**2-inch pusher cinewhoop: frame kit**

**Who and why**
- Pilots who film indoors and close to people need a palm-sized, guarded drone frame. They add their own motors, electronics, camera and battery.

**Must fit**
- 2-inch (50.8 mm) propellers, below 1103 motors (14.5 mm bell, three M1.4 on a 6.6 mm circle).
- Flight and video boards up to 30 x 30 mm, on M2 holes 25.5 mm square, 9 mm high together.
- Our cased 2S pack: 20 mm wide, 17 mm high, top edges rounded 1 mm, 40 g, two side catches, a top catch, XT30 connector.
- Cameras 14 mm wide, about 3.5 g, with one M2 hole a side or two 16 mm apart.
- Video antenna with a 5 mm sleeve.
- A USB-C port, 5 V, to the flight board.

**Targets**
- Bare frame within 140 x 140 x 50 mm, and 45 g with all fasteners.
- Fixed parts at least 1 mm from the propellers. They stay clear when the 100 g aircraft hits a wall at 20 g.
- Carries 1.2 N thrust per motor, 50 N on its top, and the pack at 10 g.
- Camera tilts from level to 30° by hand and holds at 10 g.
- Propeller vibration, 400 Hz upward, falls to a fifth at the camera. The camera stays attached if its mounting tears.
- A broken guard is changed in the field with one hex key.

**Business**
- 15,000 kits a year, at a factory cost of €9 or less.
- We are a plastics moulder with a small router. A mould may have two side actions at most.

---

**1. What the loads ask**

The wall hit is 0.1 kg x 196 m/s² = 20 N on the guard. The pack presses with 0.04 kg x 98 m/s² = 4 N in a 10 g pull-out. A motor lifts 1.2 N. So the guard is sized by impact, and the motor arms by stiffness.

**2. The boards set the motor spacing**

With the plate at this height, boards above it, under the battery, would make the frame too tall: plate top 23 + boards 9 + pack and pad 17.2 + roof 1.1 + gate for the pack's top catch 3 = 53 mm. They hang below the plate instead, between the propellers.

Turned 45°, a 30 mm board faces the ducts with its flat sides. Across the diagonal I need a 30.9 mm bay, two 1.1 mm walls, two 1.5 mm clearances and one propeller diameter, which gives 87 mm between motor axes, or 61.5 mm along a side. A board set square needs about 98 mm. That still fits the footprint, but every arm and strut grows while only about 5 g is free.

**3. A flat plate carries the motors**

A one-piece moulded frame is scrapped with its first broken ring. I use a 2 mm plate with separate mouldings above and below.

- Aluminium adds about 7 g and takes the kit to 47 g.
- Carbon/epoxy is about six times as stiff as phenolic laminate, but costs several times as much.
- Phenolic laminate serves the cost aim, so I take it for now; whether its softer arms will do stays open.

Each inner strut is 4.5 mm wide. If it carries a motor alone, the root sees 1.2 N x 27 mm / 3.0 mm³ = 11 MPa. The laminate bears about 100 MPa in bending, which leaves room for fatigue and the corners at the root. With E near 8 GPa the motor rises about 0.3 mm. Strength is settled; vibration at the gyro is not.

**4. A guard that stops short of the propeller**

A 10 mm foam bumper outside the rings would make the frame 145 mm wide. The rings take the hit themselves. They are PC bands 5.1 mm high, flared 4.05 mm outward, with 2.3 mm to the propeller. I estimate 1.8 mm of movement at 20 N, still to be tested. PA6 loses about half its stiffness when damp and would let the ring touch.

Two horns on the nose arm stand 0.15 mm ahead of the cage's keel, so a frontal hit also bears on the cage. Four M2 screws hold the guard, all with a 1.3 mm key.

**5. One insert for two screws**

The PC cage houses the boards and forms the feet, the USB port and part of the antenna seat. Its three 7 mm brass inserts take a screw from each end: canopy or plate from above, guard from below. That saves three inserts and their labour. The nose screw passes through the cage into a press nut in the plate, which ties the front rings to the plate.

The stack screws are locked to the plate by thin steel nuts and act as studs, so boards come off from below. There is 11.6 mm between the upper and lowest nuts for the 9 mm stack.

**6. The canopy is the battery holder**

A strap would be one more loose piece, and the pack already has catches. The PC canopy forms a tunnel with a collar for the side catches to lock behind. A pocket under the roof holds the XT30 plug and stops the pack. The rubber pad stands 0.2 mm above the plate, which leaves 17.2 mm of height.

**7. A floating camera**

A camera screwed to the plate would feel all the vibration. Mine rides on a carrier over four hollow silicone balls. At an estimated 0.75 N/mm each, a 5.5 g mount rings at √(3000/0.0055)/2π = 118 Hz. At 400 Hz about 1/(3.4² − 1) = 9% passes. A nylon tie hangs 0.7 mm slack through each ball and keeps the camera if the rubber tears.

**8. Tilt by friction**

A thumbscrew would stick out of the nose. Instead, curved spring washers press each hub on its lug with about 35 N. Two faces a side, at friction 0.15 and 1.65 mm mean radius, give 2 x 2 x 35 x 0.15 x 1.65 = 35 N·mm. The camera needs 0.0035 kg x 98 m/s² x 7.9 mm = 2.7 N·mm at 10 g. Stops end the travel at level and at 38°.

**9. Leads stay clear of the propellers**

- Motor wires lie in PA6 guides clipped under the inner struts.
- Power and camera leads drop through a 7.6 x 3.8 mm slot ahead of the pack.
- The antenna's coax climbs a ramp under the USB board.
- Four cores run from the USB board to a keyed plug in the board bay.

**Making**

- Plate: milled from 2 mm phenolic laminate in one set-up.
- Cage and canopy: PC, moulds without side actions.
- Guard: PC, one slide for the antenna tube.
- Carrier and cradle: PC, two side actions each.
- Wire guides: PA6, one slide.
- Dampers: silicone, moulded over a core pin.
- Battery and foot pads: die-cut self-adhesive EPDM.
- USB adapter: FR4 board with a soldered socket.
- Bought: screws, nuts, inserts, spring washers, ties, socket and plug.

At 15,000 a year the moulds are spread over enough kits to beat machined or printed pieces.

**Assembly and service**

1. Melt the inserts into the cage and the cradle; lay the USB adapter in the cage.
2. Join cradle and carrier with the pivot screws and spring washers.
3. Fit the plate with its press nut, wire guides, studs and nuts.
4. Pull the dampers into the plate, set the camera mount on them and thread the ties.
5. Screw the plate to the cage at the tail. Stick in the battery pad.
6. Screw on the canopy, then the guard from below, then stick on the foot pads.

For board work, the two wing screws, the upper tail screw and the nose screw free cage and guard together; the canopy stays on. The screws in the inserts and the press nut have dry locking patches, because liquid thread locker cracks PC.

**Check**

- Size: met, 125 x 125 x 44.5 mm.
- Mass: about 35 g bare and 40 g with fasteners and adapter, estimated; to be weighed.
- Motors, boards, pack, cameras, antenna and USB-C: seats provided. The USB adapter's two 5.1 kΩ CC pull-down resistors aren't in the model yet; they must be added, or a C-to-C cable gives no 5 V. The pack has only 0.2 mm of height to spare, so its fit is to be tested.
- Propeller clearance: met, 1.5 mm at the cage and 2.3 mm at the rings.
- Clear at 20 N: to be tested; the estimate leaves 0.5 mm.
- Thrust: strength met, 11 MPa against about 100 MPa. Arm vibration is to be tested, and until then this plate is good for fitting checks only. Carbon/epoxy of the same thickness is the fallback, at a higher cost.
- 50 N on top and the pack at 10 g: to be tested.
- Tilt: range met, 0 to 38°; the holding torque is calculated and to be tested.
- Vibration: 9% calculated against 20%; to be tested, as the balls' stiffness is an estimate.
- Camera kept after a tear: ties fitted; to be tested.
- Guard change: met, four screws and one key; the antenna's sleeve is first pulled back out of its tube by hand.
- Side actions: met, two at most.
- Cost: not costed; bought parts, material, labour and each kit's share of the moulds must be added up against €9 before release. Phenolic sheet, shared inserts and two moulds without slides serve it.

design.py (build123d, millimetres) builds the pieces and their assembly, and ends with product, the parts list, where each made piece names the folder of its shop programs. Its other words: bodies: what moves as one, the first standing still; joins: how the copies of a body hold; joints: a tree, each at 0 in the pose drawn; holds_by: the pair that keeps a setting, or hand, or load; flexible: thin and springy; stops: copies that meet at the end of a range; cables: drawn only; order: each copy with the way it comes from, and how far; show: about six seconds of the product at work; hosted: borne by the machine named in part_of; part_of: the larger machine; in_place: wound, tied or threaded where it sits; carries: the load of its use; yearly: how many are made in a year; spec: the ratings, loads, sizes and flows of such a product; drives: what moves each axis. Part 1 of 2:

FILE: design.py
"""The kit is sold bare. The pilot adds motors, propellers, flight board, video unit and battery; their seats have their sizes.
x points to the aircraft's right and y forward. Outlines are given for the right half."""

import functools
import math

from build123d import *


# ---- Layout
MOTOR = 30.75  # from each centre line to a motor's axis: 87 across the diagonal
WALL = 1.1
DRAFT, PIN_DRAFT, SHUT_OFF = 1, 0.6, 3  # degrees: walls, core pins, and where steel shuts on steel
CORE_R = 0.8
FAR = 80  # past the end of any piece
PAD_T, PAD_R = 1, 0.8
FLOOR_Z = 3.8
RING_Z, RING_TOP = 7.9, 13
PLATE_Z, PLATE_T = 21, 2
DECK_Z = PLATE_Z + PLATE_T
DUCT_R = 27.7  # the rings are 2.3 clear of a 50.8 propeller
SIDES = (1, -1)
DIAGONALS = (45, 135, 225, 315)

# ---- Screws
M2_CLEAR, M2_LOOSE, M2_PILOT = 2.2, 2.4, 1.7  # loose where a pattern must meet a moulded one
SINK_D, SINK_H, SINK_DROP = 4.9, 1.25, 0.2  # an ISO 10642 M2 head: its countersink, its height, and how far it lies under the deck
BUTTON_D, BUTTON_H, BUTTON_L = 3.5, 1.1, 6
HEAD_BORE = 3.9
M2_KEY, KEY_DEPTH = 1.3, 0.8
INSERT_D, INSERT_HOLE, LEAD_IN = 3, 2.91, 0.3  # the insert is drawn without its knurl, which is 3.3 across and melts into the hole
INSERT_L = 7  # takes a screw from each end
PRESS_NUT_SHANK, PRESS_NUT_FLANGE = (3.48, 1.5), (5.5, 1)  # diameter and length; the nose screw draws guard and cage up to it
PYLON_X, TAIL_SCREW_Y = 27.3, -33.4
NOSE_SCREW_Y = MOTOR
KEEL_SCREW, NOSE_SCREW = (0, TAIL_SCREW_Y), (0, NOSE_SCREW_Y)
WING_SCREWS = [(side * PYLON_X, 0) for side in SIDES]
CAGE_SCREWS = [*WING_SCREWS, KEEL_SCREW]  # with the nose screw, these three free cage and guard together, with the canopy left on
GUARD_SCREWS = [*CAGE_SCREWS, NOSE_SCREW]
GUARD_SCREW_Z, GUARD_SCREW_L, NOSE_SCREW_L = 8.5, 8, 16
CANOPY_SCREWS = [(side * 9.6, 33) for side in SIDES]
PEGS, PEG_D, PEG_H = [(side * 12.5, -5) for side in SIDES], 1.3, 1.4
STACK_R = 25.5 / math.sqrt(2)  # 25.5 x 25.5 flight board and video transmitter pattern, turned 45 degrees
STACK_SCREWS = [(STACK_R, 0), (0, STACK_R), (-STACK_R, 0), (0, -STACK_R)]
STACK_SCREW_L, STUD_NUT_H = 16, 1  # a steel nut locks each screw to the plate as a stud, so the boards are fitted from below alone
NUT_H, NUT_AF = 1.6, 4  # one nylon nut parts the two boards and one holds the lower; they lock by their own grip, and on the bare frame are run up together
KEEL_SCREW_L = 5

# ---- Main plate
FORK_X = 9.2  # half the gap in which the camera floats
DECK = [(4.15, -50.1), (6.5, -47.75), (6.5, -45.9), (28.6, -33.8), (29.9, -26.7), (13.4, -10.2), (22, -4.7), (29.9, -3.6), (29.9, 3.6), (22, 4.7),
        (13.4, 10.2), (29.9, 26.7), (28.6, 34.1), (12.3, 42.3), (12.3, 52), (FORK_X, 52), (FORK_X, 39.8), (6.9, 39.8), (6.9, 41.5)]
REAR_WINDOW = [(11.7, -14.9), (5.5, -21), (7.3, -42.3), (25.5, -32.3), (26, -29.2)]
FRONT_WINDOW = [(12, 15.2), (26, 29.2), (25.6, 32.4), (12, 39.2), (12, 30.8), (10, 28.8), (10, 17.2)]
LEAD_SLOT, LEAD_SLOT_Y = (7.6, 3.8), 23.7  # ahead of the battery: passes two 20 AWG power leads and the camera's lead into the cage
RECESS, RECESS_DEPTH = (20.8, 32.6), 0.3  # sinks the battery pad's edge, so that a pack rides over it
MOTOR_PAD_R = 5.3
MOTOR_PCD, MOTOR_HOLE, SHAFT_HOLE = 6.6, 1.5, 2.6  # 1103 motor: three M1.4 on a 6.6 circle
INNER_R, OUTER_R = 1.1, 0.8

# ---- Wire guide, along a diagonal
GUIDE_FROM, GUIDE_TO = 15.6, 35.2  # from its sill in the cage's wall to 1 short of a 14.5 motor bell
GUIDE_FOOT = (1.5, 7.2)  # length and width of its inner end, under the deck: it stays on the sill through all the play of the hooks
GUIDE_W, GUIDE_H, GUIDE_FLOOR = 4.2, 1.6, 0.6
GUIDE_BAND, GUIDE_BAND_H = 31.5, 1.9
WIRE_WAY = (2.8, 1)  # three 28 AWG motor wires of 0.85 are laid in side by side, plug and all, before the guide is clipped on
STRUT_W = (REAR_WINDOW[0][0] + REAR_WINDOW[0][1] - DECK[5][0] - DECK[5][1]) / -math.sqrt(2)
HOOK_L, HOOK_T, HOOK_GAP, BARB, BARB_LAND = 2.8, 0.65, 0.06, 0.4, 0.2  # two hooks at the band clip round the strut, flush with its top
REBATE, REBATE_DEPTH, REBATE_R = 0.45, 1.1, 1  # in the strut's upper edges: they take the barbs and locate the guide
BARB_ROOM = 0.25  # over the rebate's floor: the barbs catch on a sheet that is 0.2 over its thickness

# ---- Propeller guard
RING_SECTION = [(0, RING_Z), (1.1, RING_Z), (1.7, 9.9), (4.05, 11.2), (4.05, 12.6), (3.7, RING_TOP), (1.4, RING_TOP), (0.05, 10.9)]
RING_CORNER_R = 4
LIP_Z, LIP_EDGE = 12, 0.4
ARM_W = 10  # before the ducts are cut from it
PYLON_SEAT = [(23, 13.2), (25, 13.6), (29.3, 13.6), (34.7, 11.3), (35.7, 12), (35.8, 17.2)]  # where cage and guard meet
HOOK_PLAY, NOTCH_R = 0.25, 0.9
ARM_RAMP = [(41, 14.4), (45, RING_TOP)]
ARM_END = [(46.8, RING_TOP), (43.2, 9.6), (43, RING_Z)]
ARM_STARTS = {"side": 23.3, "nose": 26, "tail": 23.3}
ARM_DECKS = {"side": 51, "nose": 47, "tail": 50.2}
DECK_ROOT = 44
RAMP_CHAMFER = 0.6
CHANNEL_W, NOTCH_CHANNEL_W, RAMP_CHANNEL_W, CHANNEL_TOP = 3.7, 2.2, 3.4, 11.6  # the arms are cored from below
CHANNEL_ENDS = {"side": 41.5, "nose": 41.5, "tail": 38.5}
HORN = [(39.5, RING_TOP), (43.7, RING_TOP), (40.7, 18), (39.6, 18)]
HORN_GAP = 3.2
TUBE_Z, TUBE_D, TUBE_L = 11.2, 7.3, 7
TUBE_ROOT = 0.3  # the tube runs on into the end of the tail arm
TUBE_BORE, TUBE_END_BORE = 5.3, 4.8  # the taper wedges the 5 mm sleeve of a video antenna

# ---- Cage
TUB = (23.15, -23.2, 25.8)  # half width, rear and front at the rim
BAY, BAY_R = 30.9, 34  # inside, between the scallops: takes 30 x 30 boards and stays 1.5 clear of the propellers
ARCH, ARCH_SLOPE = (37.8, 38.6), 10  # between the feet
WING_GAP = 0.25  # the seam under the tip of a wing: its screw clamps the plate, also on sheet that is 0.2 under its thickness
PYLON_TOP = [(32.15, DECK_Z - WING_GAP), (30.15, DECK_Z - WING_GAP), (30.15, PLATE_Z)]
PYLON_BOSS_D = 7.6
PYLON_CORES = [(32.3, 4.4, 3.8, 16.6), (31.3, 2.1, 3.2, 19.8)]  # middle, length, width, top
KEEL = [(39.35, RING_TOP), (39, 19), (34.2, 19), (33.8, PLATE_Z)]
BOSS_R = 2.6
NECK_Z = 14.8
GUIDE_SILL = (9.2, PLATE_Z - GUIDE_H - 0.1)  # carries the inner end of a wire guide
GUIDE_NOTCH = (4, 9.2)  # through the wall and along it: takes the guide's foot
REAR_SILL = [GUIDE_SILL, (10.6, GUIDE_SILL[1]), (10.9, 12.8), (17.3, 12.8), (22.3, PLATE_Z)]
FRONT_SILL = [GUIDE_SILL, (13, GUIDE_SILL[1]), (13.4, 16.5), (20, 16.5), (22.3, PLATE_Z)]
FRONT_VENTS, REAR_VENTS = (2.1, (-15, -5, 5, 15)), (3.6, (-11, 0, 11))  # width, and angles about the motor
VENT_DEPTH, VENT_TOP = 1.2, 7.9
FLOOR_VENT, FLOOR_VENT_PITCH, FLOOR_VENTS = (3, 17), 4.6, 4
TAIL_Y = -50.3
TAIL_LOW = [(3, -19.5), (3, -35), (7.6, -45), (7.6, -48.2), (5.65, -50.15)]
TAIL_HIGH = [(5.2, -19.5), (6.4, -35), (7.75, -45), (7.75, -48.3), (5.75, TAIL_Y)]
TAIL_ROOM_LOW = [(2.4, -18), (2.75, -35), (6.5, -45.2), (6.5, -47.75), (5.15, -49.1)]
TAIL_ROOM_HIGH = [(4, -18), (5.25, -35), (6.65, -45.2), (6.65, -47.85), (5.3, -49.2)]
TAIL_FLOOR_Z = 15
PORT = [(3.5, TAIL_FLOOR_Z), (3.65, 17.1), (4.65, 17.5), (4.85, PLATE_Z)]  # takes an 8.94 x 3.26 USB-C shell
EAR = [(4.85, TAIL_Y), (5.75, TAIL_Y), (7.75, -48.3), (7.75, -46.9), (6.75, -46.9), (6.75, -47.85), (4.85, -49.75)]
LEDGE_X, LEDGE_END, BOARD_REST = 4.9, -43, (0.8, -37.1)
# The antenna's 1.13 coax leaves the tube straight ahead, and climbs one ramp through guard and cage, under the USB board and past the screw's boss, on bends of radius 4 or more
COAX_WAY = [(-44, 10.2), (-41.3, 10.2), (-36, 15.3), (-44, 15.3)]
COAX_GROOVE_W, COAX_SLOT_W = 3.4, 5.2  # in the guard and in the cage: both pass a U.FL plug before the board is laid in
BOSS_TIE = [(-36.3, TAIL_FLOOR_Z), (-31.4, TAIL_FLOOR_Z), (-31.4, 17), (-34.2, 17)]
FOOT_PAD, FEET = (6.5, 3), [(20.9, 0, 90), (-20.9, 0, 90), (0, 22.6, 0), (0, -21, 0)]

# ---- USB adapter
BOARD = [(5.05, -49), (5.35, -48.7), (5.35, -42.4), (3.6, -37.6), (1.6, -36.3)]  # shut into the tail by the plate; the cut corners pass the antenna's lead
BOARD_Z, BOARD_T = 16.4, 1
USB_W, USB_H, USB_L, USB_MOUTH_Y = 8.94, 3.26, 7.35, -50.15  # USB Type-C receptacle
USB_R, USB_SHELL, USB_DEPTH = 1.3, 0.3, 6.2
USB_TONGUE, USB_TONGUE_SETBACK = (6.7, 0.7), 1.5
LEAD_Y, LEAD_PITCH, LEAD_HOLE, LEAD_D = -38.2, 1.4, 0.7, 0.6
PLUG, PLUG_Y, PLUG_PITCH = (5, 5, 2.8), -3, 1  # JST SH, four ways

# ---- Canopy
REAR_Y, CREASE_Y, BROW_Y = -6.6, 29.8, 48
ROOF_Z, BROW_Z = 41.5, 38.25
SKIRT_X, SHOULDER, RIDGE_X = 12.2, (11.5, 40), 9.8
NOSE_TOP, NOSE_TIP, NOSE_SIDE = (9.6, 51.2, 37.65), (9.9, 57.5, 29.8), (10.95, 54.7, 30.3)
NOSE_OPENING, NOSE_DRAFT = 9.8, 2  # half width at the deck; the nose's edges stand up to 0.5 narrower, and the camera still floats 1 each way
SIDE_WINDOW = [(9.3, DECK_Z), (9.6, 28.4), (25.5, 28.4), (30.8, DECK_Z)]
CHIN = [(39.2, DECK_Z), (39.6, 30.6), (FAR, 30.6), (FAR, DECK_Z)]
COLLAR = [(10, REAR_Y), (12.3, REAR_Y), (14, -5.4), (14, 7.4), (12.1, 8.8), (10, 8.8)]
COLLAR_TOP, COLLAR_EDGE = 42.3, 0.3
LATCH_WAY = (12.8, -3.6, 6.4, 39.8)  # half width, rear, front, top
GATE_BASE, GATE_TOP, HEIGHT = (7.7, -6.25, -1.5), (4.85, -5.7, -4.6), 44.5  # half width, rear, front
GATE_MOUTH = (6.2, 42, 7.6, -2)  # half width and height of the lead-in; half width and end at the ceiling
BAND_H, BAND, BAND_AT_BROW = 0.4, (3.7, 7.7), (3.9, 5.5)
OVAL, OVAL_R, OVAL_Y = (4.1, 12.5), 1.8, 13.5
ROOF_SLOT, ROOF_SLOT_R, ROOF_SLOT_AT = (2.1, 14), 0.6, (8, 10.8)
WING = [(11.5, 29.5, 5.4, 6.4), (14.3, 29, 5, 9.2), (21.5, 27.7, 3.6, 4.7), (31, 25.2, 2.1, 3), (31.9, 24.95, 1.95, 2.85)]  # x, top, half width at top and deck
WING_LAND = 0.9  # upright, under the bevel of the tip
WING_POCKET, WING_POCKET_R, WING_POCKET_X = (3.6, 6), 0.4, 15.8
WING_CORE = [[(18.6, 5), (21.5, 3.5), (24.3, 3.1)], [(18.8, 3.6), (21.5, 2.8), (24.1, 2.3)]]
WING_CORE_TOP, WING_SEAT_Z = 25.9, 24.2
POST_D, POST_HOLE_DEPTH = 4.1, 9

# ---- Battery bay
# It takes the maker's cased 2S pack, 20 wide and 17 high: two side catches lock behind the collar, and an XT30 socket in its nose meets the aircraft's plug.
XT30, XT30_AT = (10.2, 9.5, 5.2), (26.8, 36.2)  # seat of an XT30U-M plug, which clips in from below, and the y and z of its middle
XT30_MOUTH, XT30_BARB, XT30_BARB_H = (9.2, 4.4), 0.25, 0.8  # lips round the mouth and the solder cups take the pack's push and pull
BATTERY_PAD, BATTERY_PAD_T, BATTERY_PAD_Y = (19, 32), 0.5, 11  # the box holds a second one as a spare
PAD_NOTCH = (8.4, 12)  # clears the lead slot and the front stack screw

# ---- Camera mount
FRONT_DAMPERS = [(side * 12, 53.5) for side in SIDES]
REAR_DAMPERS = [(side * 4.5, 37.3) for side in SIDES]  # the camera's lead runs back between them
DAMPERS = FRONT_DAMPERS + REAR_DAMPERS
BALL_D, BALL_H, BALL_SEAT_D = 6.7, 3.7, 4.4
BALL_WALL = 0.55  # in 30 Shore A silicone a ball gives 0.75 N/mm, so that the 5.5 gram camera mount rings at 120 Hz, far under the rotors
NECK_D = 3.4
DAMPER_BORE, TIE_HOLE = NECK_D - 2 * BALL_WALL, 1.4  # the lower flange centres the tie
FLANGE_D, FLANGE_TIP_D, FLANGE_T = 5, 4.4, 0.6
EYE_R = 3.45  # the plate's eyes keep its full thickness
CARRIER_Z, CARRIER_T = DECK_Z + BALL_H, 1.9
CARRIER_TOP = CARRIER_Z + CARRIER_T
CARRIER = [(4.5, 33.85), (7.9, 37), (8.5, 39.9), (12, 41.5), (12, 49.7), (14.4, 51.3), (9.9, 51.3), (10.5, 50.1), (10.5, 44.95), (7, 44.95), (7, 43)]
CARRIER_GAP = 17.8  # between its front eyes, where the heads of a camera's screws pass
TIE_D, TIE_BAR, TIE_SLACK, TIE_TURNS = 0.6, 5.6, 0.7, (60, 120, 90, 90)
PIVOT = (47.6, 26.1)
LUG_X, LUG_T, LUG_R, PIVOT_CLEAR = 10.5, 1.5, 2.1, 1.8
PIVOT_D, PIVOT_SCREW_L, PIVOT_WASHER = 1.6, 5, (4, 1.7, 0.4)  # the curved spring washer: outside, bore, and height as squeezed from 0.9
PIVOT_INSERT_D, PIVOT_INSERT_HOLE, PIVOT_INSERT_L = 2.6, 2.52, 3
LUG_RIB = [(41.7, CARRIER_Z), (46.7, 24.25), (49.3, 25.5), (50.2, CARRIER_Z)]
STOP_POST, STOP_POST_AT, STOP_POST_H = (2, 2.5), (8, 43.7), 2.4  # ends the tilt upward

# ---- Camera cradle, from its pivot and with the camera level
CAMERA_W, CAMERA_TILT = 14, 38
CASE_PITCH, CAMERA_AT = 16, (7.6, -2.3)  # a 14 wide camera case has two M2 holes a side
CASE_SCREWS = [(CAMERA_AT[0], CAMERA_AT[1] + way * CASE_PITCH / 2) for way in SIDES]
CASE_SLOT = (2.4, 1.9)  # the screw's crests bite into its two flats, so that it stays in the cheek
NANO_HOLE = 2.1  # midway: the seat of a standard 14 x 14 nano camera, one M2 a side and up to 3.5 from its back
CHEEK_T, CHEEK_LEG_W, HUB_D, HUB_PLAY = 1.15, 4.2, 4.6, 0.02
CHEEK_WEB = [(6.9, 7.4), (1, 5.5), (-2.05, 1.6), (-0.4, -2.2), (2.8, -2.2), (5.6, -4.2), (6.6, -7)]
STOP_TAIL = [(0, 0), (-2.5, 0.58), (-4.8, 0.58), (-4.8, -0.8), (-2.4, -2.8), (0, -2.3)]  # meets the carrier's underside
BAR_AT, BAR_D, KNOB_D, KNOB_H = (2.5, 3.4), 2.4, 3, 1.3  # a bar between two knobs joins the cheeks behind the camera
WAFER_D, WAFER_H, WAFER_L = 3.4, 0.3, 3


def whole(half):
    """An outline from its right half."""
    return [*half, *[(-x, y) for x, y in reversed(half)]]


def outline(points):
    return Polygon(*points, align=None)


def level(z):
    return Plane.XY.offset(z)


def span(half_width, rear, front):
    return outline(whole([(half_width, rear), (half_width, front)]))


def facet(a, b, c):
    """The plane through three points that run anticlockwise as seen from outside."""
    return Plane(a, z_dir=(Vector(b) - Vector(a)).cross(Vector(c) - Vector(a)))


def core_pin(plane, length, width, depth):
    """A drafted pocket with round corners, which narrows away from its plane."""
    lean = depth * math.tan(math.radians(DRAFT))
    with BuildPart() as pin:
        for height, less in ((0, 0), (depth, lean)):
            with BuildSketch(plane.offset(height)):
                RectangleRounded(length - 2 * less, width - 2 * less, CORE_R - less)
        loft(ruled=True)
    return pin.part


def is_hollow(face, vertex):
    """Whether a corner of a face is an inside corner."""
    ways = [edge.tangent_at(0) if (edge @ 0 - Vector(vertex)).length < 1e-4 else -edge.tangent_at(1)
            for edge in face.edges() if vertex.distance_to(edge) < 1e-4]
    return not face.is_inside(Vector(vertex) + (ways[0] + ways[1]).normalized() * 0.05)


@functools.cache
def ducts(radius, widening):
    """The room round the four propellers: that radius at the top of the rings, widening upward (1) or downward (-1)."""
    reach = 14
    start = radius + reach * math.tan(math.radians(DRAFT))
    with BuildPart() as room:
        with BuildSketch(level(RING_TOP + widening * reach)):
            with GridLocations(2 * MOTOR + FAR / 2, 2 * MOTOR + FAR / 2, 2, 2):
                RectangleRounded(2 * start + FAR / 2, 2 * start + FAR / 2, start)
        extrude(amount=-widening * 2 * reach, taper=DRAFT)
    return room.part


# ---- Main plate

@functools.cache
def plate_face():
    with BuildSketch() as plate:
        outline(whole(DECK))
        with PolarLocations(MOTOR * math.sqrt(2), 4, DIAGONALS[0]):
            RegularPolygon(MOTOR_PAD_R, 6)
        with Locations(*FRONT_DAMPERS):
            Circle(EYE_R)
        with Locations((0, FRONT_DAMPERS[0][1])):
            Rectangle(2 * FORK_X, 2 * EYE_R, mode=Mode.SUBTRACT)
        for side in SIDES:
            for window in (REAR_WINDOW, FRONT_WINDOW):
                Polygon(*[(side * x, y) for x, y in window], align=None, mode=Mode.SUBTRACT)
        with Locations((0, LEAD_SLOT_Y)):
            Rectangle(*LEAD_SLOT, mode=Mode.SUBTRACT)
        sharp = plate.face()
        fillet([v for v in plate.vertices() if is_hollow(sharp, v)], INNER_R)
        fillet([v for v in plate.vertices() if abs(math.hypot(abs(v.X) - MOTOR, abs(v.Y) - MOTOR) - MOTOR_PAD_R) < 1e-3], OUTER_R)
    return plate.face()


def rebate_spots():
    """The middles of the two cuts in a strut that lies along x."""
    return [(GUIDE_TO - HOOK_L / 2, side * (STRUT_W / 2 - REBATE + REBATE_R)) for side in SIDES]


def make_main_plate():
    with BuildPart() as plate:
        extrude(plate_face(), PLATE_T, dir=(0, 0, 1))
        with Locations(level(PLATE_T)):
            with PolarLocations(MOTOR * math.sqrt(2), 4, DIAGONALS[0]):
                Hole(SHAFT_HOLE / 2)
                with PolarLocations(MOTOR_PCD / 2, 3):
                    Hole(MOTOR_HOLE / 2)
            with Locations(*STACK_SCREWS, KEEL_SCREW):
                CounterSinkHole(M2_CLEAR / 2, SINK_D / 2, counter_sink_angle=90)
            with Locations(*WING_SCREWS, *CANOPY_SCREWS):
                Hole(M2_LOOSE / 2)
            with Locations(*PEGS):
                Hole(MOTOR_HOLE / 2)
            with Locations(*DAMPERS, NOSE_SCREW):
                Hole(NECK_D / 2)
        with BuildSketch(level(PLATE_T)):
            with Locations((0, BATTERY_PAD_Y)):
                RectangleRounded(*RECESS, INNER_R)
        extrude(amount=-RECESS_DEPTH, mode=Mode.SUBTRACT)
        with BuildSketch(level(PLATE_T)):
            with PolarLocations(0, 4, DIAGONALS[0]):
                with Locations(*rebate_spots()):
                    SlotCenterToCenter(HOOK_L, 2 * REBATE_R)
        extrude(amount=-REBATE_DEPTH, mode=Mode.SUBTRACT)
    return plate.part


def hook_room():
    """The section inside the wire guide's two hooks."""
    arm, under = STRUT_W / 2 + HOOK_GAP, PLATE_T - REBATE_DEPTH + BARB_ROOM
    return whole([(arm, GUIDE_FLOOR - GUIDE_BAND_H), (arm, under), (arm - BARB, under), (arm - BARB, under + BARB_LAND), (arm, PLATE_T)])


def make_wire_guide():
    """A channel that keeps three motor wires against the strut, and clips off to change a motor. Its lips lie on z = 0."""
    hooks_from = GUIDE_TO - HOOK_L
    with BuildPart() as guide:
        for start, height in ((GUIDE_FROM, GUIDE_H), (GUIDE_BAND, GUIDE_BAND_H)):
            with BuildSketch():
                with Locations(((start + hooks_from) / 2, 0)):
                    Rectangle(hooks_from - start, GUIDE_W)
            extrude(amount=-height)
        with Locations((GUIDE_FROM, 0)):
            Box(*GUIDE_FOOT, GUIDE_H, align=(Align.MIN, Align.CENTER, Align.MAX))
        Box(2 * FAR, *WIRE_WAY, align=(Align.CENTER, Align.CENTER, Align.MAX), mode=Mode.SUBTRACT)
        with BuildSketch(Plane.YZ.offset(hooks_from)):
            span(STRUT_W / 2 + HOOK_GAP + HOOK_T, -GUIDE_BAND_H, PLATE_T)
            Polygon(*hook_room(), align=None, mode=Mode.SUBTRACT)
        extrude(amount=HOOK_L)
    return guide.part


# ---- Propeller guard

def ring_path(out=0.0):
    """Corners of the five outer sides of the front right octagon."""
    radius = (DUCT_R + out) / math.cos(math.radians(22.5))
    return [(MOTOR + radius * math.cos(math.radians(a)), MOTOR + radius * math.sin(math.radians(a))) for a in (-67.5, -22.5, 22.5, 67.5, 112.5, 157.5)]


@functools.cache
def ring(section=tuple(RING_SECTION)):
    with BuildPart() as band:
        with BuildLine() as path:
            FilletPolyline(*ring_path(), radius=RING_CORNER_R)
        with BuildSketch(Plane(ring_path()[0], x_dir=(1, -1, 0), z_dir=(-1, -1, 0))):
            outline(section)
        sweep(path=path.wire())
    return band.part


def ring_deck(arm):
    """The flat that joins two rings beyond an arm along x. Its outer edge is broken like theirs, except under the cage's tail."""
    end = ARM_DECKS[arm]
    with BuildPart() as deck:
        with BuildSketch(level(RING_TOP)):
            outline([(DECK_ROOT, 0), (end, DECK_ROOT - end), (end, end - DECK_ROOT)])
        extrude(amount=LIP_Z - RING_TOP - 0.2)
        if arm != "tail":
            split(bisect_by=Plane((end - LIP_EDGE, 0, RING_TOP), z_dir=(1, 0, 1)), keep=Keep.BOTTOM)
    return deck.part


@functools.cache
def guard_channels():
    """The coring under the four arms, and the counterbores of the guard's screws."""
    with BuildPart() as cores:
        for turn, arm, screw in ((0, "side", PYLON_X), (180, "side", PYLON_X), (90, "nose", NOSE_SCREW_Y), (270, "tail", -TAIL_SCREW_Y)):
            under = level(RING_Z).rotated((0, 0, turn))
            boss, end = M2_LOOSE / 2 + WALL, CHANNEL_ENDS[arm]
            if arm == "side":
                stretches = [(screw + boss, end, NOTCH_CHANNEL_W, PYLON_SEAT[3][1] - HOOK_PLAY - WALL),
                             (PYLON_SEAT[-1][0] + WALL + HOOK_PLAY, end - WALL, RAMP_CHANNEL_W, ARM_RAMP[0][1] - WALL)]
            else:
                stretches = [(screw + boss, end, CHANNEL_W, CHANNEL_TOP)]
            if arm == "tail":
                stretches.append((ARM_STARTS[arm] + WALL, screw - boss, CHANNEL_W, CHANNEL_TOP))
            for near, far, width, top in stretches:
                middle = under.shift_origin(under.from_local_coords(((near + far) / 2, 0)))
                add(core_pin(middle, far - near, width, top - RING_Z))
        with BuildSketch(level(RING_Z)):
            with Locations(*GUARD_SCREWS):
                Circle(HEAD_BORE / 2)
        extrude(amount=GUARD_SCREW_Z - RING_Z)
    return cores.part


def antenna_bore():
    with BuildPart() as bore:
        with Locations(Plane((0, TAIL_Y - 1, TUBE_Z), z_dir=(0, 1, 0))):
            Cone(TUBE_BORE / 2, TUBE_END_BORE / 2, TUBE_L + 1, align=(Align.CENTER, Align.CENTER, Align.MIN))
    return bore.part


def coax_way(width):
    with BuildPart() as way:
        with BuildSketch(Plane.YZ):
            outline(COAX_WAY)
        extrude(amount=width / 2, both=True)
    return way.part


def make_propeller_guard():
    with BuildPart() as guard:
        # Side arms: a notch for the cage's pylon, then a ramp down to the rings
        start = ARM_STARTS["side"]
        seat = [(start + 0.1, PYLON_SEAT[0][1] - HOOK_PLAY), *PYLON_SEAT[1:3], *[(x + HOOK_PLAY, z - HOOK_PLAY) for x, z in PYLON_SEAT[3:]]]
        with BuildSketch(Plane.XZ) as arm_side:
            outline([(start, RING_Z), *seat, *ARM_RAMP, *ARM_END])
            fillet([v for v in arm_side.vertices() if any(v.distance_to(corner) < 1e-4 for corner in seat[3:5])], NOTCH_R)
            mirror(about=Plane.YZ)
        extrude(amount=ARM_W / 2, both=True)
        # Nose and tail arms, and the two horns before the cage's keel
        with BuildSketch(Plane.YZ):
            for way, arm in ((1, "nose"), (-1, "tail")):
                outline([(way * y, z) for y, z in [(ARM_STARTS[arm], RING_Z), (ARM_STARTS[arm] + 0.1, RING_TOP), *ARM_END]])
            outline(HORN)
        extrude(amount=ARM_W / 2, both=True)
        with BuildSketch(Plane.XZ):
            outline(whole([(HORN_GAP / 2, RING_TOP), (HORN_GAP / 2 + 0.2, PLATE_Z)]))
        extrude(amount=-FAR, mode=Mode.SUBTRACT)
        add(ducts(DUCT_R + 0.05, 1), mode=Mode.SUBTRACT)
        ramp = [e for e in guard.edges() if abs(e.center().Y) > 2 and e.center().Z > RING_TOP + 0.1 and seat[-1][0] + 1 < abs(e.center().X) < ARM_RAMP[0][0] - 1]
        chamfer(ramp, RAMP_CHAMFER)
        # Four rings, and the decks that join them in pairs
        with PolarLocations(0, 4):
            add(ring())
        for turn, arm in ((0, "side"), (180, "side"), (90, "nose"), (270, "tail")):
            with Locations(Rot(Z=turn)):
                add(ring_deck(arm))
        # Antenna tube
        with BuildSketch(Plane.XZ.offset(ARM_DECKS["tail"])):
            with Locations((0, TUBE_Z)):
                Circle(TUBE_D / 2)
            split(bisect_by=Plane.XZ.offset(-RING_TOP), keep=Keep.TOP)
        extrude(amount=-TUBE_L - TUBE_ROOT)
        for hollow in (antenna_bore(), coax_way(COAX_GROOVE_W), guard_channels()):
            add(hollow, mode=Mode.SUBTRACT)
        with BuildSketch(level(GUARD_SCREW_Z)):
            with Locations(*GUARD_SCREWS):
                Circle(M2_LOOSE / 2)
        extrude(amount=NECK_Z - GUARD_SCREW_Z, taper=-PIN_DRAFT, mode=Mode.SUBTRACT)
    return guard.part


# ---- Cage

def scallops(inset=0.0):
    """The four ducts as they cut the cage, each on a wider arc beside the boards; with an inset, as they cut its room."""
    with BuildPart() as cuts:
        with BuildSketch():
            with PolarLocations(BAY / 2 + WALL + BAY_R, 4, DIAGONALS[0]):
                Circle(BAY_R + inset + RING_TOP * math.tan(math.radians(DRAFT)))
        extrude(amount=HEIGHT, taper=DRAFT)
        add(ducts(DUCT_R + inset, -1), mode=Mode.INTERSECT)
    return cuts.part


@functools.cache
def cage_room():
    """The room for the flight stack, with the hollows of feet, necks, keel and tail."""
    with BuildPart() as tail:
        for z, plan in ((TAIL_FLOOR_Z, TAIL_ROOM_LOW), (PLATE_Z, TAIL_ROOM_HIGH)):
            with BuildSketch(level(z)):
                outline(whole(plan))
        loft(ruled=True)
        add(coax_way(COAX_SLOT_W))
        # The screw's boss, its ties to the walls, and the rests of the USB board
        with BuildSketch(level(TAIL_FLOOR_Z)):
            with Locations((0, TAIL_SCREW_Y)):
                Circle(BOSS_R + 0.1)
        extrude(amount=PLATE_Z - TAIL_FLOOR_Z, taper=DRAFT, mode=Mode.SUBTRACT)
        with BuildSketch(Plane.YZ):
            outline(BOSS_TIE)
        extrude(amount=ARM_W, both=True, mode=Mode.SUBTRACT)
        with BuildSketch(level(RING_TOP)):
            span(*BOARD_REST, TAIL_SCREW_Y)
        extrude(amount=BOARD_Z - RING_TOP, mode=Mode.SUBTRACT)
        with BuildSketch(level(TAIL_FLOOR_Z)):
            outline([(LEDGE_X, TAIL_Y), (ARM_W, TAIL_Y), (ARM_W, LEDGE_END), (LEDGE_X, LEDGE_END)])
            mirror(about=Plane.YZ)
        extrude(amount=BOARD_Z - TAIL_FLOOR_Z, mode=Mode.SUBTRACT)
    with BuildPart() as room:
        with BuildSketch(level(PLATE_Z)):
            span(TUB[0] - WALL, TUB[1] + WALL, TUB[2] - WALL)
        extrude(amount=PAD_T + WALL - PLATE_Z, taper=DRAFT)
        with BuildSketch():
            span(ARCH[0] / 2 + WALL, -FAR, ARCH[1] / 2 + WALL)
        extrude(amount=FLOOR_Z + WALL, taper=ARCH_SLOPE, mode=Mode.SUBTRACT)
        for plan, z in (((PYLON_X - BOSS_R, -ARM_W, NOSE_SCREW_Y - BOSS_R), NECK_Z), ((ARM_W, NOSE_SCREW_Y + BOSS_R, FAR / 2), RING_TOP + WALL)):
            with BuildSketch(level(PLATE_Z)):
                span(*plan)
            extrude(amount=z - PLATE_Z, taper=DRAFT)
        add(scallops(WALL), mode=Mode.SUBTRACT)
        add(tail.part)
    return room.part


@functools.cache
def cage_windows():
    """Four notches under the plate for the motor wires, and the port in the tail."""
    with BuildPart() as windows:
        for sill, way in ((REAR_SILL, 1), (FRONT_SILL, -1)):
            with BuildSketch(Plane.XZ.offset(way * WALL)):
                outline([(sill[0][0] - 0.4, PLATE_Z), *sill])
                mirror(about=Plane.YZ)
            extrude(amount=way * FAR)
        with BuildSketch(level(PLATE_Z)):
            with PolarLocations(GUIDE_FROM + GUIDE_FOOT[0] / 2, 4, DIAGONALS[0]):
                Rectangle(*GUIDE_NOTCH)
        extrude(amount=GUIDE_SILL[1] - PLATE_Z, taper=SHUT_OFF)
        with BuildSketch(Plane.XZ.offset(-TAIL_Y - 2)):
            outline(whole(PORT))
        extrude(amount=FAR / 2)
    return windows.part


@functools.cache
def cage_vents():
    with BuildPart() as vents:
        for diagonal, (width, angles) in zip(DIAGONALS, (FRONT_VENTS, FRONT_VENTS, REAR_VENTS, REAR_VENTS)):
            with BuildSketch(level(FLOOR_Z - 1).rotated((0, 0, diagonal))):
                with Locations((MOTOR * math.sqrt(2), 0)):
                    with Locations(*[Rot(Z=180 + a) * Pos(DUCT_R + VENT_DEPTH / 2 - 1, 0) for a in angles]):
                        Rectangle(VENT_DEPTH + 2, width + 0.3)
            extrude(amount=VENT_TOP - FLOOR_Z + 1, taper=SHUT_OFF)
    return vents.part


def screw_seats(way):
    """The upper (1) or lower (-1) halves of the holes for the heat-set inserts and the nose screw: each widens from a waist in the middle."""
    with BuildPart() as seats:
        for screws, hole, seat in ((WING_SCREWS, INSERT_HOLE, PYLON_SEAT[1][1]), ([KEEL_SCREW], INSERT_HOLE, RING_TOP), ([NOSE_SCREW], M2_LOOSE, RING_TOP)):
            half = (PLATE_Z - seat) / 2
            with BuildSketch(level(seat + half + way * half)):
                with Locations(*screws):
                    Circle(hole / 2 + half * math.tan(math.radians(PIN_DRAFT)))
            extrude(amount=-way * half, taper=PIN_DRAFT)
        if way > 0:
            with Locations(*[(x, y, PLATE_Z) for x, y in CAGE_SCREWS]):
                Cone(INSERT_HOLE / 2 - LEAD_IN, INSERT_HOLE / 2 + LEAD_IN, 2 * LEAD_IN, align=(Align.CENTER, Align.CENTER, Align.MAX))
    return seats.part


def make_cage():
    with BuildPart() as cage:
        # Tub, pylons and keel, scalloped by the four ducts
        with BuildSketch(level(PLATE_Z)):
            span(*TUB)
        extrude(amount=PAD_T - PLATE_Z, taper=DRAFT)
        with BuildSketch(Plane.XZ):
            outline([(STACK_R, PYLON_SEAT[0][1]), *PYLON_SEAT, *PYLON_TOP, (STACK_R, PLATE_Z)])
            mirror(about=Plane.YZ)
        extrude(amount=ARM_W / 2, both=True)
        with BuildSketch(Plane.YZ):
            outline([(STACK_R, RING_TOP), *KEEL, (STACK_R, PLATE_Z)])
        extrude(amount=ARM_W / 2, both=True)
        add(scallops(), mode=Mode.SUBTRACT)
        ramp = [e for e in cage.edges() if abs(e.center().Y) > 2 and abs(abs(e.center().X) - (PYLON_TOP[0][0] + PYLON_SEAT[-1][0]) / 2) < 0.2 and e.center().Z > NECK_Z]
        chamfer(ramp, RAMP_CHAMFER)
        with BuildSketch(level(PLATE_Z)):
            with Locations(*WING_SCREWS):
                Circle(PYLON_BOSS_D / 2)
        extrude(amount=PYLON_SEAT[1][1] - PLATE_Z, taper=DRAFT)
        # Feet
        with BuildSketch():
            Rectangle(*ARCH)
        extrude(amount=FLOOR_Z, taper=ARCH_SLOPE, mode=Mode.SUBTRACT)
        # Tail holder, with two ears that locate the plate
        for z, plan in ((RING_TOP, TAIL_LOW), (PLATE_Z, TAIL_HIGH)):
            with BuildSketch(level(z)):
                outline(whole(plan))
        loft(ruled=True)
        with BuildSketch(level(PLATE_Z)):
            outline(EAR)
            mirror(about=Plane.YZ)
        extrude(amount=PLATE_T)
        for hollow in (cage_room(), cage_windows(), cage_vents(), antenna_bore()):
            add(hollow, mode=Mode.SUBTRACT)
        # Coring of the pylons, from below
        for middle, length, width, top in PYLON_CORES:
            for side in SIDES:
                add(core_pin(Plane((side * middle, 0, RING_Z)), length, width, top - RING_Z), mode=Mode.SUBTRACT)
        # Floor vents, and the seats of the inserts
        with BuildSketch(level(FLOOR_Z)):
            with GridLocations(FLOOR_VENT_PITCH, 0, FLOOR_VENTS, 1):
                SlotOverall(FLOOR_VENT[1], FLOOR_VENT[0], rotation=90)
        extrude(amount=WALL, mode=Mode.SUBTRACT)
        for way in SIDES:
            add(screw_seats(way), mode=Mode.SUBTRACT)
    return cage.part


def make_foot_pad():
    with BuildPart() as pad:
        with BuildSketch():
            RectangleRounded(*FOOT_PAD, PAD_R)
        extrude(amount=PAD_T)
    return pad.part


# ---- Canopy

@functools.cache
def hood(inset=0.0):
    """The faceted body of the canopy; with an inset, the battery tunnel and the nose inside it."""
    skirt, shoulder, ridge = (SKIRT_X, CREASE_Y, DECK_Z), (SHOULDER[0], CREASE_Y, SHOULDER[1]), (RIDGE_X, CREASE_Y, ROOF_Z)
    behind, left = Vector(0, -1, 0), Vector(-1, 0, 0)
    facets = [facet(skirt, shoulder, Vector(skirt) + behind), facet(skirt, NOSE_SIDE, shoulder),
              facet(shoulder, ridge, Vector(shoulder) + behind), facet(shoulder, NOSE_TOP, ridge),
              level(ROOF_Z), facet(ridge, (RIDGE_X, BROW_Y, BROW_Z), Vector(ridge) + left),
              facet(NOSE_TOP, NOSE_SIDE, NOSE_TIP), facet(NOSE_TOP, NOSE_TIP, Vector(NOSE_TOP) + left)]
    with BuildPart() as body:
        with BuildSketch(level(DECK_Z)):
            rear = -FAR if inset else REAR_Y
            outline([(0, rear), (FAR, rear), (FAR, FAR), (0, FAR)])
        extrude(amount=HEIGHT - DECK_Z)
        if not inset:
            split(bisect_by=Plane((0, REAR_Y, DECK_Z), z_dir=(0, -1, math.tan(math.radians(DRAFT)))), keep=Keep.BOTTOM)
        for plane in facets:
            split(bisect_by=plane.offset(-inset), keep=Keep.BOTTOM)
        mirror(about=Plane.YZ)
    return body.part


def plug_seat():
    """A pocket under the roof for the aircraft's XT30 plug. Its rear face stops the battery."""
    (width, length, height), (y, z) = XT30, XT30_AT
    under, rim = z - height / 2, z - height / 2 - XT30_BARB_H
    with BuildPart() as seat:
        with BuildSketch(level(rim)):
            with Locations((0, y)):
                Rectangle(width + 2 * WALL, length + 2 * WALL)
        extrude(amount=ROOF_Z - rim, taper=-PIN_DRAFT)
        with BuildSketch(level(rim)):
            with Locations((0, y)):
                Rectangle(width + 0.15, length + 0.15)
        extrude(amount=ROOF_Z - rim, taper=PIN_DRAFT, mode=Mode.SUBTRACT)
        with BuildSketch(Plane.XZ):
            outline(whole([(XT30_MOUTH[0] / 2 + 0.1, rim), (XT30_MOUTH[0] / 2, z + XT30_MOUTH[1] / 2)]))
        extrude(amount=-FAR, mode=Mode.SUBTRACT)
        # A rib over the plug, and a barb under each side
        with BuildSketch(Plane.XZ.offset(-y)):
            span(WALL / 2, z + height / 2, ROOF_Z)
        extrude(amount=length / 2 + 0.1, both=True)
        with BuildSketch(Plane.XZ.offset(-y)):
            wall = (width + WALL) / 2
            outline([(width / 2 + 0.1, rim), (wall, rim), (wall, under + XT30_BARB), (width / 2 + 0.1, under + XT30_BARB), (width / 2 + 0.05 - XT30_BARB, under)])
            mirror(about=Plane.YZ)
        extrude(amount=length / 4, both=True)
    return seat.part


@functools.cache
def canopy_room():
    """All that is hollow or cut away from below."""
    with BuildPart() as room:
        add(hood(WALL))
        # Ways for the battery's side latches, and the lead-in under the gate
        with BuildSketch(level(DECK_Z)):
            span(*LATCH_WAY[:3])
        extrude(amount=LATCH_WAY[3] - DECK_Z, taper=DRAFT)
        top_x, top_z, ceiling_x, end = GATE_MOUTH
        for z, plan in ((ROOF_Z - WALL, (ceiling_x, -FAR, end)), (top_z, (top_x, -FAR, REAR_Y + WALL))):
            with BuildSketch(level(z)):
                span(*plan)
        loft(ruled=True)
        # Side windows, the chin over the dampers, and the camera's opening
        with BuildSketch(Plane.YZ):
            outline(SIDE_WINDOW)
            outline(CHIN)
        extrude(amount=FAR, both=True)
        with BuildSketch(level(DECK_Z)):
            span(NOSE_OPENING, BROW_Y - 0.9, FAR)
        extrude(amount=ROOF_Z - WALL - DECK_Z, taper=NOSE_DRAFT)
        add(plug_seat(), mode=Mode.SUBTRACT)
        # Posts for the front screws
        with BuildSketch(level(ROOF_Z)):
            with Locations(*[(x + math.copysign(POST_D / 2, x), y) for x, y in CANOPY_SCREWS]):
                SlotOverall(2 * POST_D, POST_D)
        extrude(amount=DECK_Z - ROOF_Z, taper=PIN_DRAFT, mode=Mode.SUBTRACT)
        with BuildSketch(level(DECK_Z)):
            with Locations(*CANOPY_SCREWS):
                Circle(M2_PILOT / 2)
        extrude(amount=POST_HOLE_DEPTH, taper=PIN_DRAFT)
        for side in SIDES:
            for z, plan in zip((DECK_Z, WING_CORE_TOP), WING_CORE):
                with BuildSketch(level(z)):
                    outline([(side * x, y) for x, y in plan] + [(side * x, -y) for x, y in reversed(plan)])
            loft(ruled=True)
    return room.part


def make_canopy():
    with BuildPart() as side:
        # Wing
        for x, top, top_half, base_half in WING:
            with BuildSketch(Plane.YZ.offset(x)):
                outline(whole([(base_half, DECK_Z), (top_half, top)]))
        loft(ruled=True)
        (x, z, *_), (tip, *_) = WING[-2:]
        split(bisect_by=facet((tip, 0, DECK_Z + WING_LAND), (tip, 1, DECK_Z + WING_LAND), (x - 0.1, 0, z)), keep=Keep.BOTTOM)
        with BuildSketch(level(WING[0][1])):
            with Locations((WING_POCKET_X, 0)):
                RectangleRounded(*WING_POCKET, WING_POCKET_R)
        extrude(amount=DECK_Z + WALL - WING[0][1], taper=DRAFT, mode=Mode.SUBTRACT)
        with Locations((PYLON_X, 0, WING[0][1])):
            CounterBoreHole(M2_LOOSE / 2, HEAD_BORE / 2, WING[0][1] - WING_SEAT_Z)
        # Collar
        with BuildSketch(level(DECK_Z)):
            outline(COLLAR)
        extrude(amount=COLLAR_TOP - DECK_Z, taper=DRAFT)
        chamfer(side.faces().sort_by(Axis.Z)[-1].edges(), COLLAR_EDGE)
        # Raised band along the roof
        for y, z, (inner, outer) in ((GATE_TOP[1], ROOF_Z, BAND), (CREASE_Y, ROOF_Z, BAND), (BROW_Y + 0.5, BROW_Z - 0.1, BAND_AT_BROW)):
            with BuildSketch(Plane.XZ.offset(-y)):
                outline([(inner - BAND_H, z - BAND_H), (outer + BAND_H, z - BAND_H), (outer - BAND_H, z + BAND_H), (inner + BAND_H, z + BAND_H)])
        loft(ruled=True)
    with BuildPart() as canopy:
        add(hood())
        add(side.part)
        mirror(side.part, about=Plane.YZ)
        # Gate for the battery's top catch
        for z, plan in ((ROOF_Z - 0.2, GATE_BASE), (HEIGHT, GATE_TOP)):
            with BuildSketch(level(z)):
                span(*plan)
        loft(ruled=True)
        add(canopy_room(), mode=Mode.SUBTRACT)
        with BuildSketch(level(COLLAR_TOP)):
            with Locations((0, OVAL_Y)):
                RectangleRounded(*OVAL, OVAL_R)
            with Locations(*[(way * ROOF_SLOT_AT[0], ROOF_SLOT_AT[1]) for way in SIDES]):
                RectangleRounded(*ROOF_SLOT, ROOF_SLOT_R)
        extrude(amount=SHOULDER[1] - COLLAR_TOP, taper=DRAFT, mode=Mode.SUBTRACT)
        with Locations(*[(x, y, DECK_Z) for x, y in PEGS]):
            Cone(PEG_D / 2 - 0.15, PEG_D / 2, PEG_H, align=(Align.CENTER, Align.CENTER, Align.MAX))
    return canopy.part


def battery_pad_corners():
    (width, length), (notch, depth) = BATTERY_PAD, PAD_NOTCH
    return whole([(width / 2, -length / 2), (width / 2, length / 2), (notch / 2, length / 2), (notch / 2, length / 2 - depth)])


def make_battery_pad():
    with BuildPart() as pad:
        with BuildSketch() as shape:
            outline(battery_pad_corners())
            fillet(shape.vertices(), PAD_R)
        extrude(amount=BATTERY_PAD_T)
    return pad.part


# ---- Camera mount

def damper_room():
    """The hollow of a damper's ball, and the bore through its necks."""
    bore, low, high = DAMPER_BORE / 2, -PLATE_T - FLANGE_T, BALL_H + CARRIER_T + FLANGE_T
    floor, ceiling, seat = BALL_WALL, BALL_H - BALL_WALL, (BALL_SEAT_D - BALL_WALL) / 2
    with BuildPart() as room:
        with BuildSketch(Plane.XZ):
            with BuildLine():
                Polyline((seat, floor), (bore, floor), (bore, -PLATE_T), (TIE_HOLE / 2, -PLATE_T), (TIE_HOLE / 2, low), (0, low),
                         (0, high), (bore, high), (bore, ceiling), (seat, ceiling))
                ThreePointArc((seat, ceiling), (BALL_D / 2 - BALL_WALL, BALL_H / 2), (seat, floor))
            make_face()
        revolve(axis=Axis.Z)
    return room.part


def make_damper():
    """A thin hollow ball with a neck and a flange at each end. The ball stands on z = 0."""
    neck, flange, tip, seat = (d / 2 for d in (NECK_D, FLANGE_D, FLANGE_TIP_D, BALL_SEAT_D))
    top = BALL_H + CARRIER_T
    with BuildPart() as damper:
        with BuildSketch(Plane.XZ):
            with BuildLine():
                Polyline((seat, 0), (neck, 0), (neck, -PLATE_T), (flange, -PLATE_T), (tip, -PLATE_T - FLANGE_T), (0, -PLATE_T - FLANGE_T),
                         (0, top + FLANGE_T), (tip, top + FLANGE_T), (flange, top), (neck, top), (neck, BALL_H), (seat, BALL_H))
                ThreePointArc((seat, BALL_H), (BALL_D / 2, BALL_H / 2), (seat, 0))
            make_face()
        revolve(axis=Axis.Z)
        add(damper_room(), mode=Mode.SUBTRACT)
    return damper.part


def make_damper_tie():
    """A nylon double-T fastener that hangs slack through the damper: it keeps the camera if the rubber tears."""
    low, high = -PLATE_T - FLANGE_T - TIE_SLACK - TIE_D / 2, BALL_H + CARRIER_T + FLANGE_T + TIE_D / 2
    with BuildPart() as tie:
        with Locations((0, 0, (low + high) / 2)):
            Cylinder(TIE_D / 2 - 0.05, high - low)
        with Locations((0, 0, low), (0, 0, high)):
            Cylinder(TIE_D / 2, TIE_BAR, rotation=(0, 90, 0))
    return tie.part


def make_camera_carrier():
    with BuildPart() as carrier:
        with BuildSketch(level(CARRIER_Z)):
            outline(whole(CARRIER))
            with Locations(*DAMPERS):
                Circle(EYE_R)
                Circle(NECK_D / 2, mode=Mode.SUBTRACT)
            with Locations((0, FRONT_DAMPERS[0][1])):
                Rectangle(CARRIER_GAP, 2 * EYE_R, mode=Mode.SUBTRACT)
        extrude(amount=CARRIER_T)
        for side in SIDES:
            with BuildSketch(Plane.YZ.offset(side * LUG_X)):
                with Locations(PIVOT):
                    Circle(LUG_R)
                    Rectangle(2 * LUG_R, CARRIER_TOP - PIVOT[1], align=(Align.CENTER, Align.MIN))
                outline(LUG_RIB)
            extrude(amount=side * LUG_T)
            with BuildSketch(level(CARRIER_TOP)):
                with Locations((side * STOP_POST_AT[0], STOP_POST_AT[1])):
                    Rectangle(*STOP_POST)
            extrude(amount=STOP_POST_H, taper=DRAFT)
        with Locations(Plane.YZ):
            with Locations(PIVOT):
                Cylinder(PIVOT_CLEAR / 2, FAR, mode=Mode.SUBTRACT)
    return carrier.part

def camera_room():
    """All that lies between the cheeks, which open a little from their bar to the front and to the rear."""
    flare = FAR * math.tan(math.radians(PIN_DRAFT))
    with BuildPart() as room:
        with BuildSketch():
            outline(whole([(CAMERA_W / 2 + flare, BAR_AT[0] - FAR), (CAMERA_W / 2, BAR_AT[0]), (CAMERA_W / 2 + flare, BAR_AT[0] + FAR)]))
        extrude(amount=FAR, both=True)
    return room.part


def make_camera_cradle():
    """Two cheeks and their bar. The origin is on the pivot, and the camera looks along y."""
    outer, hub_end = CAMERA_W / 2 + CHEEK_T, LUG_X - HUB_PLAY
    with BuildPart() as cradle:
        with BuildSketch(Plane.YZ):
            with Locations(CAMERA_AT):
                SlotCenterToCenter(CASE_PITCH, CHEEK_LEG_W, rotation=90)
            outline([*CHEEK_WEB, CASE_SCREWS[0]])
            outline(STOP_TAIL)
            Circle(HUB_D / 2 + 0.1)
            with Locations(*CASE_SCREWS):
                SlotOverall(*CASE_SLOT, rotation=90, mode=Mode.SUBTRACT)
            with Locations(CAMERA_AT):
                Circle(NANO_HOLE / 2, mode=Mode.SUBTRACT)
        extrude(amount=outer)
        add(camera_room(), mode=Mode.SUBTRACT)
        # Hub, with the hole for its insert
        with BuildSketch(Plane.YZ.offset(outer)):
            Circle(HUB_D / 2)
        extrude(amount=hub_end - outer)
        chamfer(cradle.faces().sort_by(Axis.X)[-1].edges(), LEAD_IN)
        with BuildSketch(Plane.YZ.offset(hub_end)):
            Circle(PIVOT_INSERT_HOLE / 2 + 0.02)
        extrude(amount=-hub_end, taper=PIN_DRAFT, mode=Mode.SUBTRACT)
        # Bar and knob
        for start, diameter in ((0, BAR_D), (CAMERA_W / 2 - KNOB_H, KNOB_D)):
            with BuildSketch(Plane.YZ.offset(start)):
                with Locations(BAR_AT):
                    Circle(diameter / 2)
            extrude(amount=outer - start)
        mirror(about=Plane.YZ)
    return cradle.part


# ---- USB adapter

def lead_holes():
    return [((k - 1.5) * LEAD_PITCH, LEAD_Y) for k in range(4)]


def make_usb_adapter_board():
    with BuildPart() as board:
        with BuildSketch():
            outline(whole(BOARD))
            with Locations(*lead_holes()):
                Circle(LEAD_HOLE / 2, mode=Mode.SUBTRACT)
        extrude(amount=BOARD_T)
    return board.part


# ---- Bought parts

def make_usb_socket():
    """Its mouth lies on y = 0 and its underside on z = 0."""
    mouth = Plane.XZ.shift_origin((0, 0, USB_H / 2))
    with BuildPart() as socket:
        with BuildSketch(mouth):
            RectangleRounded(USB_W, USB_H, USB_R)
        extrude(amount=-USB_L)
        with BuildSketch(mouth):
            RectangleRounded(USB_W - 2 * USB_SHELL, USB_H - 2 * USB_SHELL, USB_R - USB_SHELL)
        extrude(amount=-USB_DEPTH, mode=Mode.SUBTRACT)
        with BuildSketch(mouth.offset(-USB_TONGUE_SETBACK)):
            Rectangle(*USB_TONGUE)
        extrude(amount=USB_TONGUE_SETBACK - USB_DEPTH)
    return socket.part


def make_usb_lead_plug():
    with BuildPart() as plug:
        Box(*PLUG, align=(Align.CENTER, Align.CENTER, Align.MIN))
        with Locations((0, -PLUG[1] / 2, 0)):
            Box(PLUG[0] + 2, 1, PLUG[2] / 2, align=(Align.CENTER, Align.MIN, Align.MIN))
    return plug.part


def screw(d, length, head_d, head_h, key, dome=0.0):
    """A socket screw with its bearing face on z = 0."""
    with BuildPart() as part:
        Cylinder(head_d / 2, head_h, align=(Align.CENTER, Align.CENTER, Align.MIN))
        if dome:
            fillet(part.edges().sort_by(Axis.Z)[-1], dome)
        Cylinder(d / 2, length, align=(Align.CENTER, Align.CENTER, Align.MAX))
        with BuildSketch(level(head_h)):
            RegularPolygon(key / 2, 6, major_radius=False)
        extrude(amount=-KEY_DEPTH, mode=Mode.SUBTRACT)
    return part.part


def countersunk_screw(length):
    """ISO 10642 M2, with its top face on z = 0."""
    with BuildPart() as part:
        with BuildSketch(Plane.XZ):
            outline([(0, 0), (1 + SINK_H, 0), (1, -SINK_H), (1, -length), (0, -length)])
        revolve(axis=Axis.Z)
        with BuildSketch():
            RegularPolygon(M2_KEY / 2, 6, major_radius=False)
        extrude(amount=-KEY_DEPTH, mode=Mode.SUBTRACT)
    return part.part


def nut(height):
    """An M2 hexagon nut on z = 0."""
    with BuildPart() as part:
        with BuildSketch():
            RegularPolygon(NUT_AF / 2, 6, major_radius=False)
            Circle(1, mode=Mode.SUBTRACT)
        extrude(amount=height)
    return part.part


def sleeve(outside, bore, length):
    """An insert or a washer, from z = 0 along its length."""
    with BuildPart() as part:
        with BuildSketch():
            Circle(outside / 2)
            Circle(bore / 2, mode=Mode.SUBTRACT)
        extrude(amount=length)
    return part.part


def make_press_nut():
    """Its flange stands on z = 0."""
    with BuildPart() as part:
        add(sleeve(PRESS_NUT_FLANGE[0], 2, PRESS_NUT_FLANGE[1]))
        add(sleeve(PRESS_NUT_SHANK[0], 2, -PRESS_NUT_SHANK[1]))
    return part.part


if __name__ == "__main__":
    guide, damper, tie, foot_pad = make_wire_guide(), make_damper(), make_damper_tie(), make_foot_pad()
    insert, pivot_insert = sleeve(INSERT_D, 2, -INSERT_L), sleeve(PIVOT_INSERT_D, PIVOT_D, -PIVOT_INSERT_L)
    stud_nut, stack_nut, pivot_washer = nut(STUD_NUT_H), nut(NUT_H), sleeve(*PIVOT_WASHER)
    frame_screw, guard_screw, nose_screw = (screw(2, length, BUTTON_D, BUTTON_H, M2_KEY, dome=0.7) for length in (BUTTON_L, GUARD_SCREW_L, NOSE_SCREW_L))
    camera_screw = screw(2, WAFER_L, WAFER_D, WAFER_H, M2_KEY)
    pivot_screw = screw(PIVOT_D, PIVOT_SCREW_L, 3, 1.6, 1.5, dome=0.2)
    keel_screw, stack_screw = countersunk_screw(KEEL_SCREW_L), countersunk_screw(STACK_SCREW_L)
    upward, tilted = (180, 0, 0), Location((0, *PIVOT), (CAMERA_TILT, 0, 0))
    assembly = Compound(children=[
        Location((0, 0, PLATE_Z)) * make_main_plate(),  # Main plate-1
        Location() * make_cage(),  # Cage-1
        Location() * make_canopy(),  # Canopy-1
        Location() * make_propeller_guard(),  # Propeller guard-1
        Location() * make_camera_carrier(),  # Camera carrier-1
        tilted * make_camera_cradle(),  # Camera cradle-1
        *[Location((x, y, DECK_Z)) * damper for x, y in DAMPERS],  # Damper
        *[Location((x, y, DECK_Z), turn) * tie for (x, y), turn in zip(DAMPERS, TIE_TURNS)],  # Damper tie
        *[Location((0, 0, PLATE_Z), turn) * guide for turn in DIAGONALS],  # Wire guide
        Location((0, BATTERY_PAD_Y, DECK_Z - RECESS_DEPTH)) * make_battery_pad(),  # Battery pad-1
        *[Location((x, y, 0), turn) * foot_pad for x, y, turn in FEET],  # Foot pad
        Location((0, 0, BOARD_Z)) * make_usb_adapter_board(),  # USB adapter board-1
        Location((0, USB_MOUTH_Y, BOARD_Z + BOARD_T)) * make_usb_socket(),  # USB socket-1
        Location((0, PLUG_Y, FLOOR_Z + WALL)) * make_usb_lead_plug(),  # USB lead plug-1
        *[Location((x, y, PLATE_Z)) * insert for x, y in CAGE_SCREWS],  # Insert
        Location((*NOSE_SCREW, DECK_Z)) * make_press_nut(),  # Press nut-1
        Location((*KEEL_SCREW, DECK_Z - SINK_DROP)) * keel_screw,  # Keel screw-1
        *[Location((x, y, WING_SEAT_Z)) * frame_screw for x, y in WING_SCREWS],  # Wing screw
        *[Location((x, y, PLATE_Z), upward) * frame_screw for x, y in CANOPY_SCREWS],  # Canopy screw
        *[Location((x, y, GUARD_SCREW_Z), upward) * guard_screw for x, y in CAGE_SCREWS],  # Guard screw
        Location((*NOSE_SCREW, GUARD_SCREW_Z), upward) * nose_screw,  # Nose screw-1
        *[Location((x, y, DECK_Z - SINK_DROP)) * stack_screw for x, y in STACK_SCREWS],  # Stack screw
        *[Location((x, y, PLATE_Z - STUD_NUT_H)) * stud_nut for x, y in STACK_SCREWS],  # Stud nut
        *[Location((x, y, PLATE_Z - STUD_NUT_H - k * NUT_H)) * stack_nut for k in (1, 2) for x, y in STACK_SCREWS],  # Stack nut
        *[Location((side * (LUG_X - HUB_PLAY), *PIVOT), (0, side * 90, 0)) * pivot_insert for side in SIDES],  # Pivot insert
        *[Location((side * (LUG_X + LUG_T), *PIVOT), (0, side * 90, 0)) * pivot_washer for side in SIDES],  # Pivot spring washer
        *[Location((side * (LUG_X + LUG_T + PIVOT_WASHER[2]), *PIVOT), (0, side * 90, 0)) * pivot_screw for side in SIDES],  # Pivot screw
        *[tilted * Location((side * (CAMERA_W / 2 + CHEEK_T), y, z), (0, side * 90, 0)) * camera_screw for side in SIDES for y, z in CASE_SCREWS],  # Camera screw
    ])


def copies(name, *numbers):
    return [f"{name}-{n}" for n in numbers]


def thread(d, pitch, start, end, male=True):
    return [{"male": male, "d": d, "pitch": pitch, "from": [0, 0, start], "to": [0, 0, end]}]


def moulded(folder, material="PC"):
    return {"folder": folder, "material": material, "finish": "#2b2b2d plastic"}


def button_screw(length, grams):
    return {"bought": f"M2x{length} button head socket screw with nylon locking patch", "material": "steel", "finish": "blackened steel", "grams": grams, "threads": thread(2, 0.4, 0, -length)}


def step(names, way, travel=30):
    return {"put": names, "from": way, "travel": travel}


def usb_core(k):
    """One core of the adapter's lead: up from its hole, round the tail screw's boss and the rear stack screw, and down to the plug."""
    x, y = lead_holes()[k]
    side, lane = math.copysign(1, x), 0.8 * (abs(x) < LEAD_PITCH)
    way = [([x, y, BOARD_Z + BOARD_T], UP),
           ([side * (4.1 - lane), TAIL_SCREW_Y, 20.3], [0, 1, 0]),
           ([side * 2, -23, 17.4 + lane], [0, 1, -0.4]),
           ([side * 2, -STACK_R, 13.5 + lane], [0, 1, -1]),
           ([(k - 1.5) * PLUG_PITCH, PLUG_Y - PLUG[1] / 2, FLOOR_Z + WALL + PLUG[2] / 2], [0, 1, 0])]
    return {"d": LEAD_D, "finish": "black rubber", "through": [["frame", point, heading] for point, heading in way]}


FOUR, UP, DOWN, RIGHT, LEFT = (1, 2, 3, 4), [0, 0, 1], [0, 0, -1], [1, 0, 0], [-1, 0, 0]
INSERTS = copies("Insert", 1, 2, 3)
BUTTON_SCREW = button_screw(BUTTON_L, 0.19)

product = {
    "name": "2-inch cinewhoop drone frame kit",
    "yearly": 15000,
    "part_of": "2-inch cinewhoop quadcopter",
    "pieces": {
        "Main plate": {"folder": "main_plate", "material": "phenolic laminate", "finish": "#1c1c1e plastic"},
        "Cage": moulded("cage"),
        "Canopy": moulded("canopy"),
        "Propeller guard": moulded("propeller_guard"),
        "Camera carrier": moulded("camera_carrier"),
        "Camera cradle": moulded("camera_cradle"),
        "Wire guide": moulded("wire_guide", "PA6"),
        "Damper": {"folder": "damper", "material": "silicone", "finish": "black rubber"},  # 30 Shore A
        "Battery pad": {"folder": "battery_pad", "material": "rubber EPDM", "finish": "black rubber"},
        "Foot pad": {"folder": "foot_pad", "material": "rubber EPDM", "finish": "black rubber"},
        "USB adapter board": {"folder": "usb_adapter_board", "material": "FR4", "finish": "black plastic"},
        "USB socket": {"bought": "USB-C receptacle with black shell, GCT USB4105 footprint, 5 V 3 A", "material": "stainless steel", "finish": "blackened steel", "grams": 0.5},
        "USB lead plug": {"bought": "JST SHR-04V-S-B keyed plug, 1 A", "material": "PA6", "finish": "black plastic", "grams": 0.05},
        "Damper tie": {"bought": "nylon double-T fastener 10 mm", "material": "PA6", "finish": "black plastic", "grams": 0.01, "flexible": True},
        "Insert": {"bought": "INSERT M2x7"},
        "Pivot insert": {"bought": "INSERT M1.6x3"},
        "Press nut": {"bought": "M2 knurled press nut for laminate", "material": "steel", "finish": "blackened steel", "grams": 0.23, "threads": thread(2, 0.4, PRESS_NUT_FLANGE[1], -PRESS_NUT_SHANK[1], male=False)},
        "Keel screw": {**BUTTON_SCREW, "bought": "M2x5 countersunk socket screw with nylon locking patch", "grams": 0.14, "threads": thread(2, 0.4, -SINK_H, -KEEL_SCREW_L)},
        "Stack screw": {"bought": "ISO10642 M2x16", "finish": "blackened steel"},
        "Stud nut": {"bought": "ISO4035 M2", "finish": "blackened steel"},
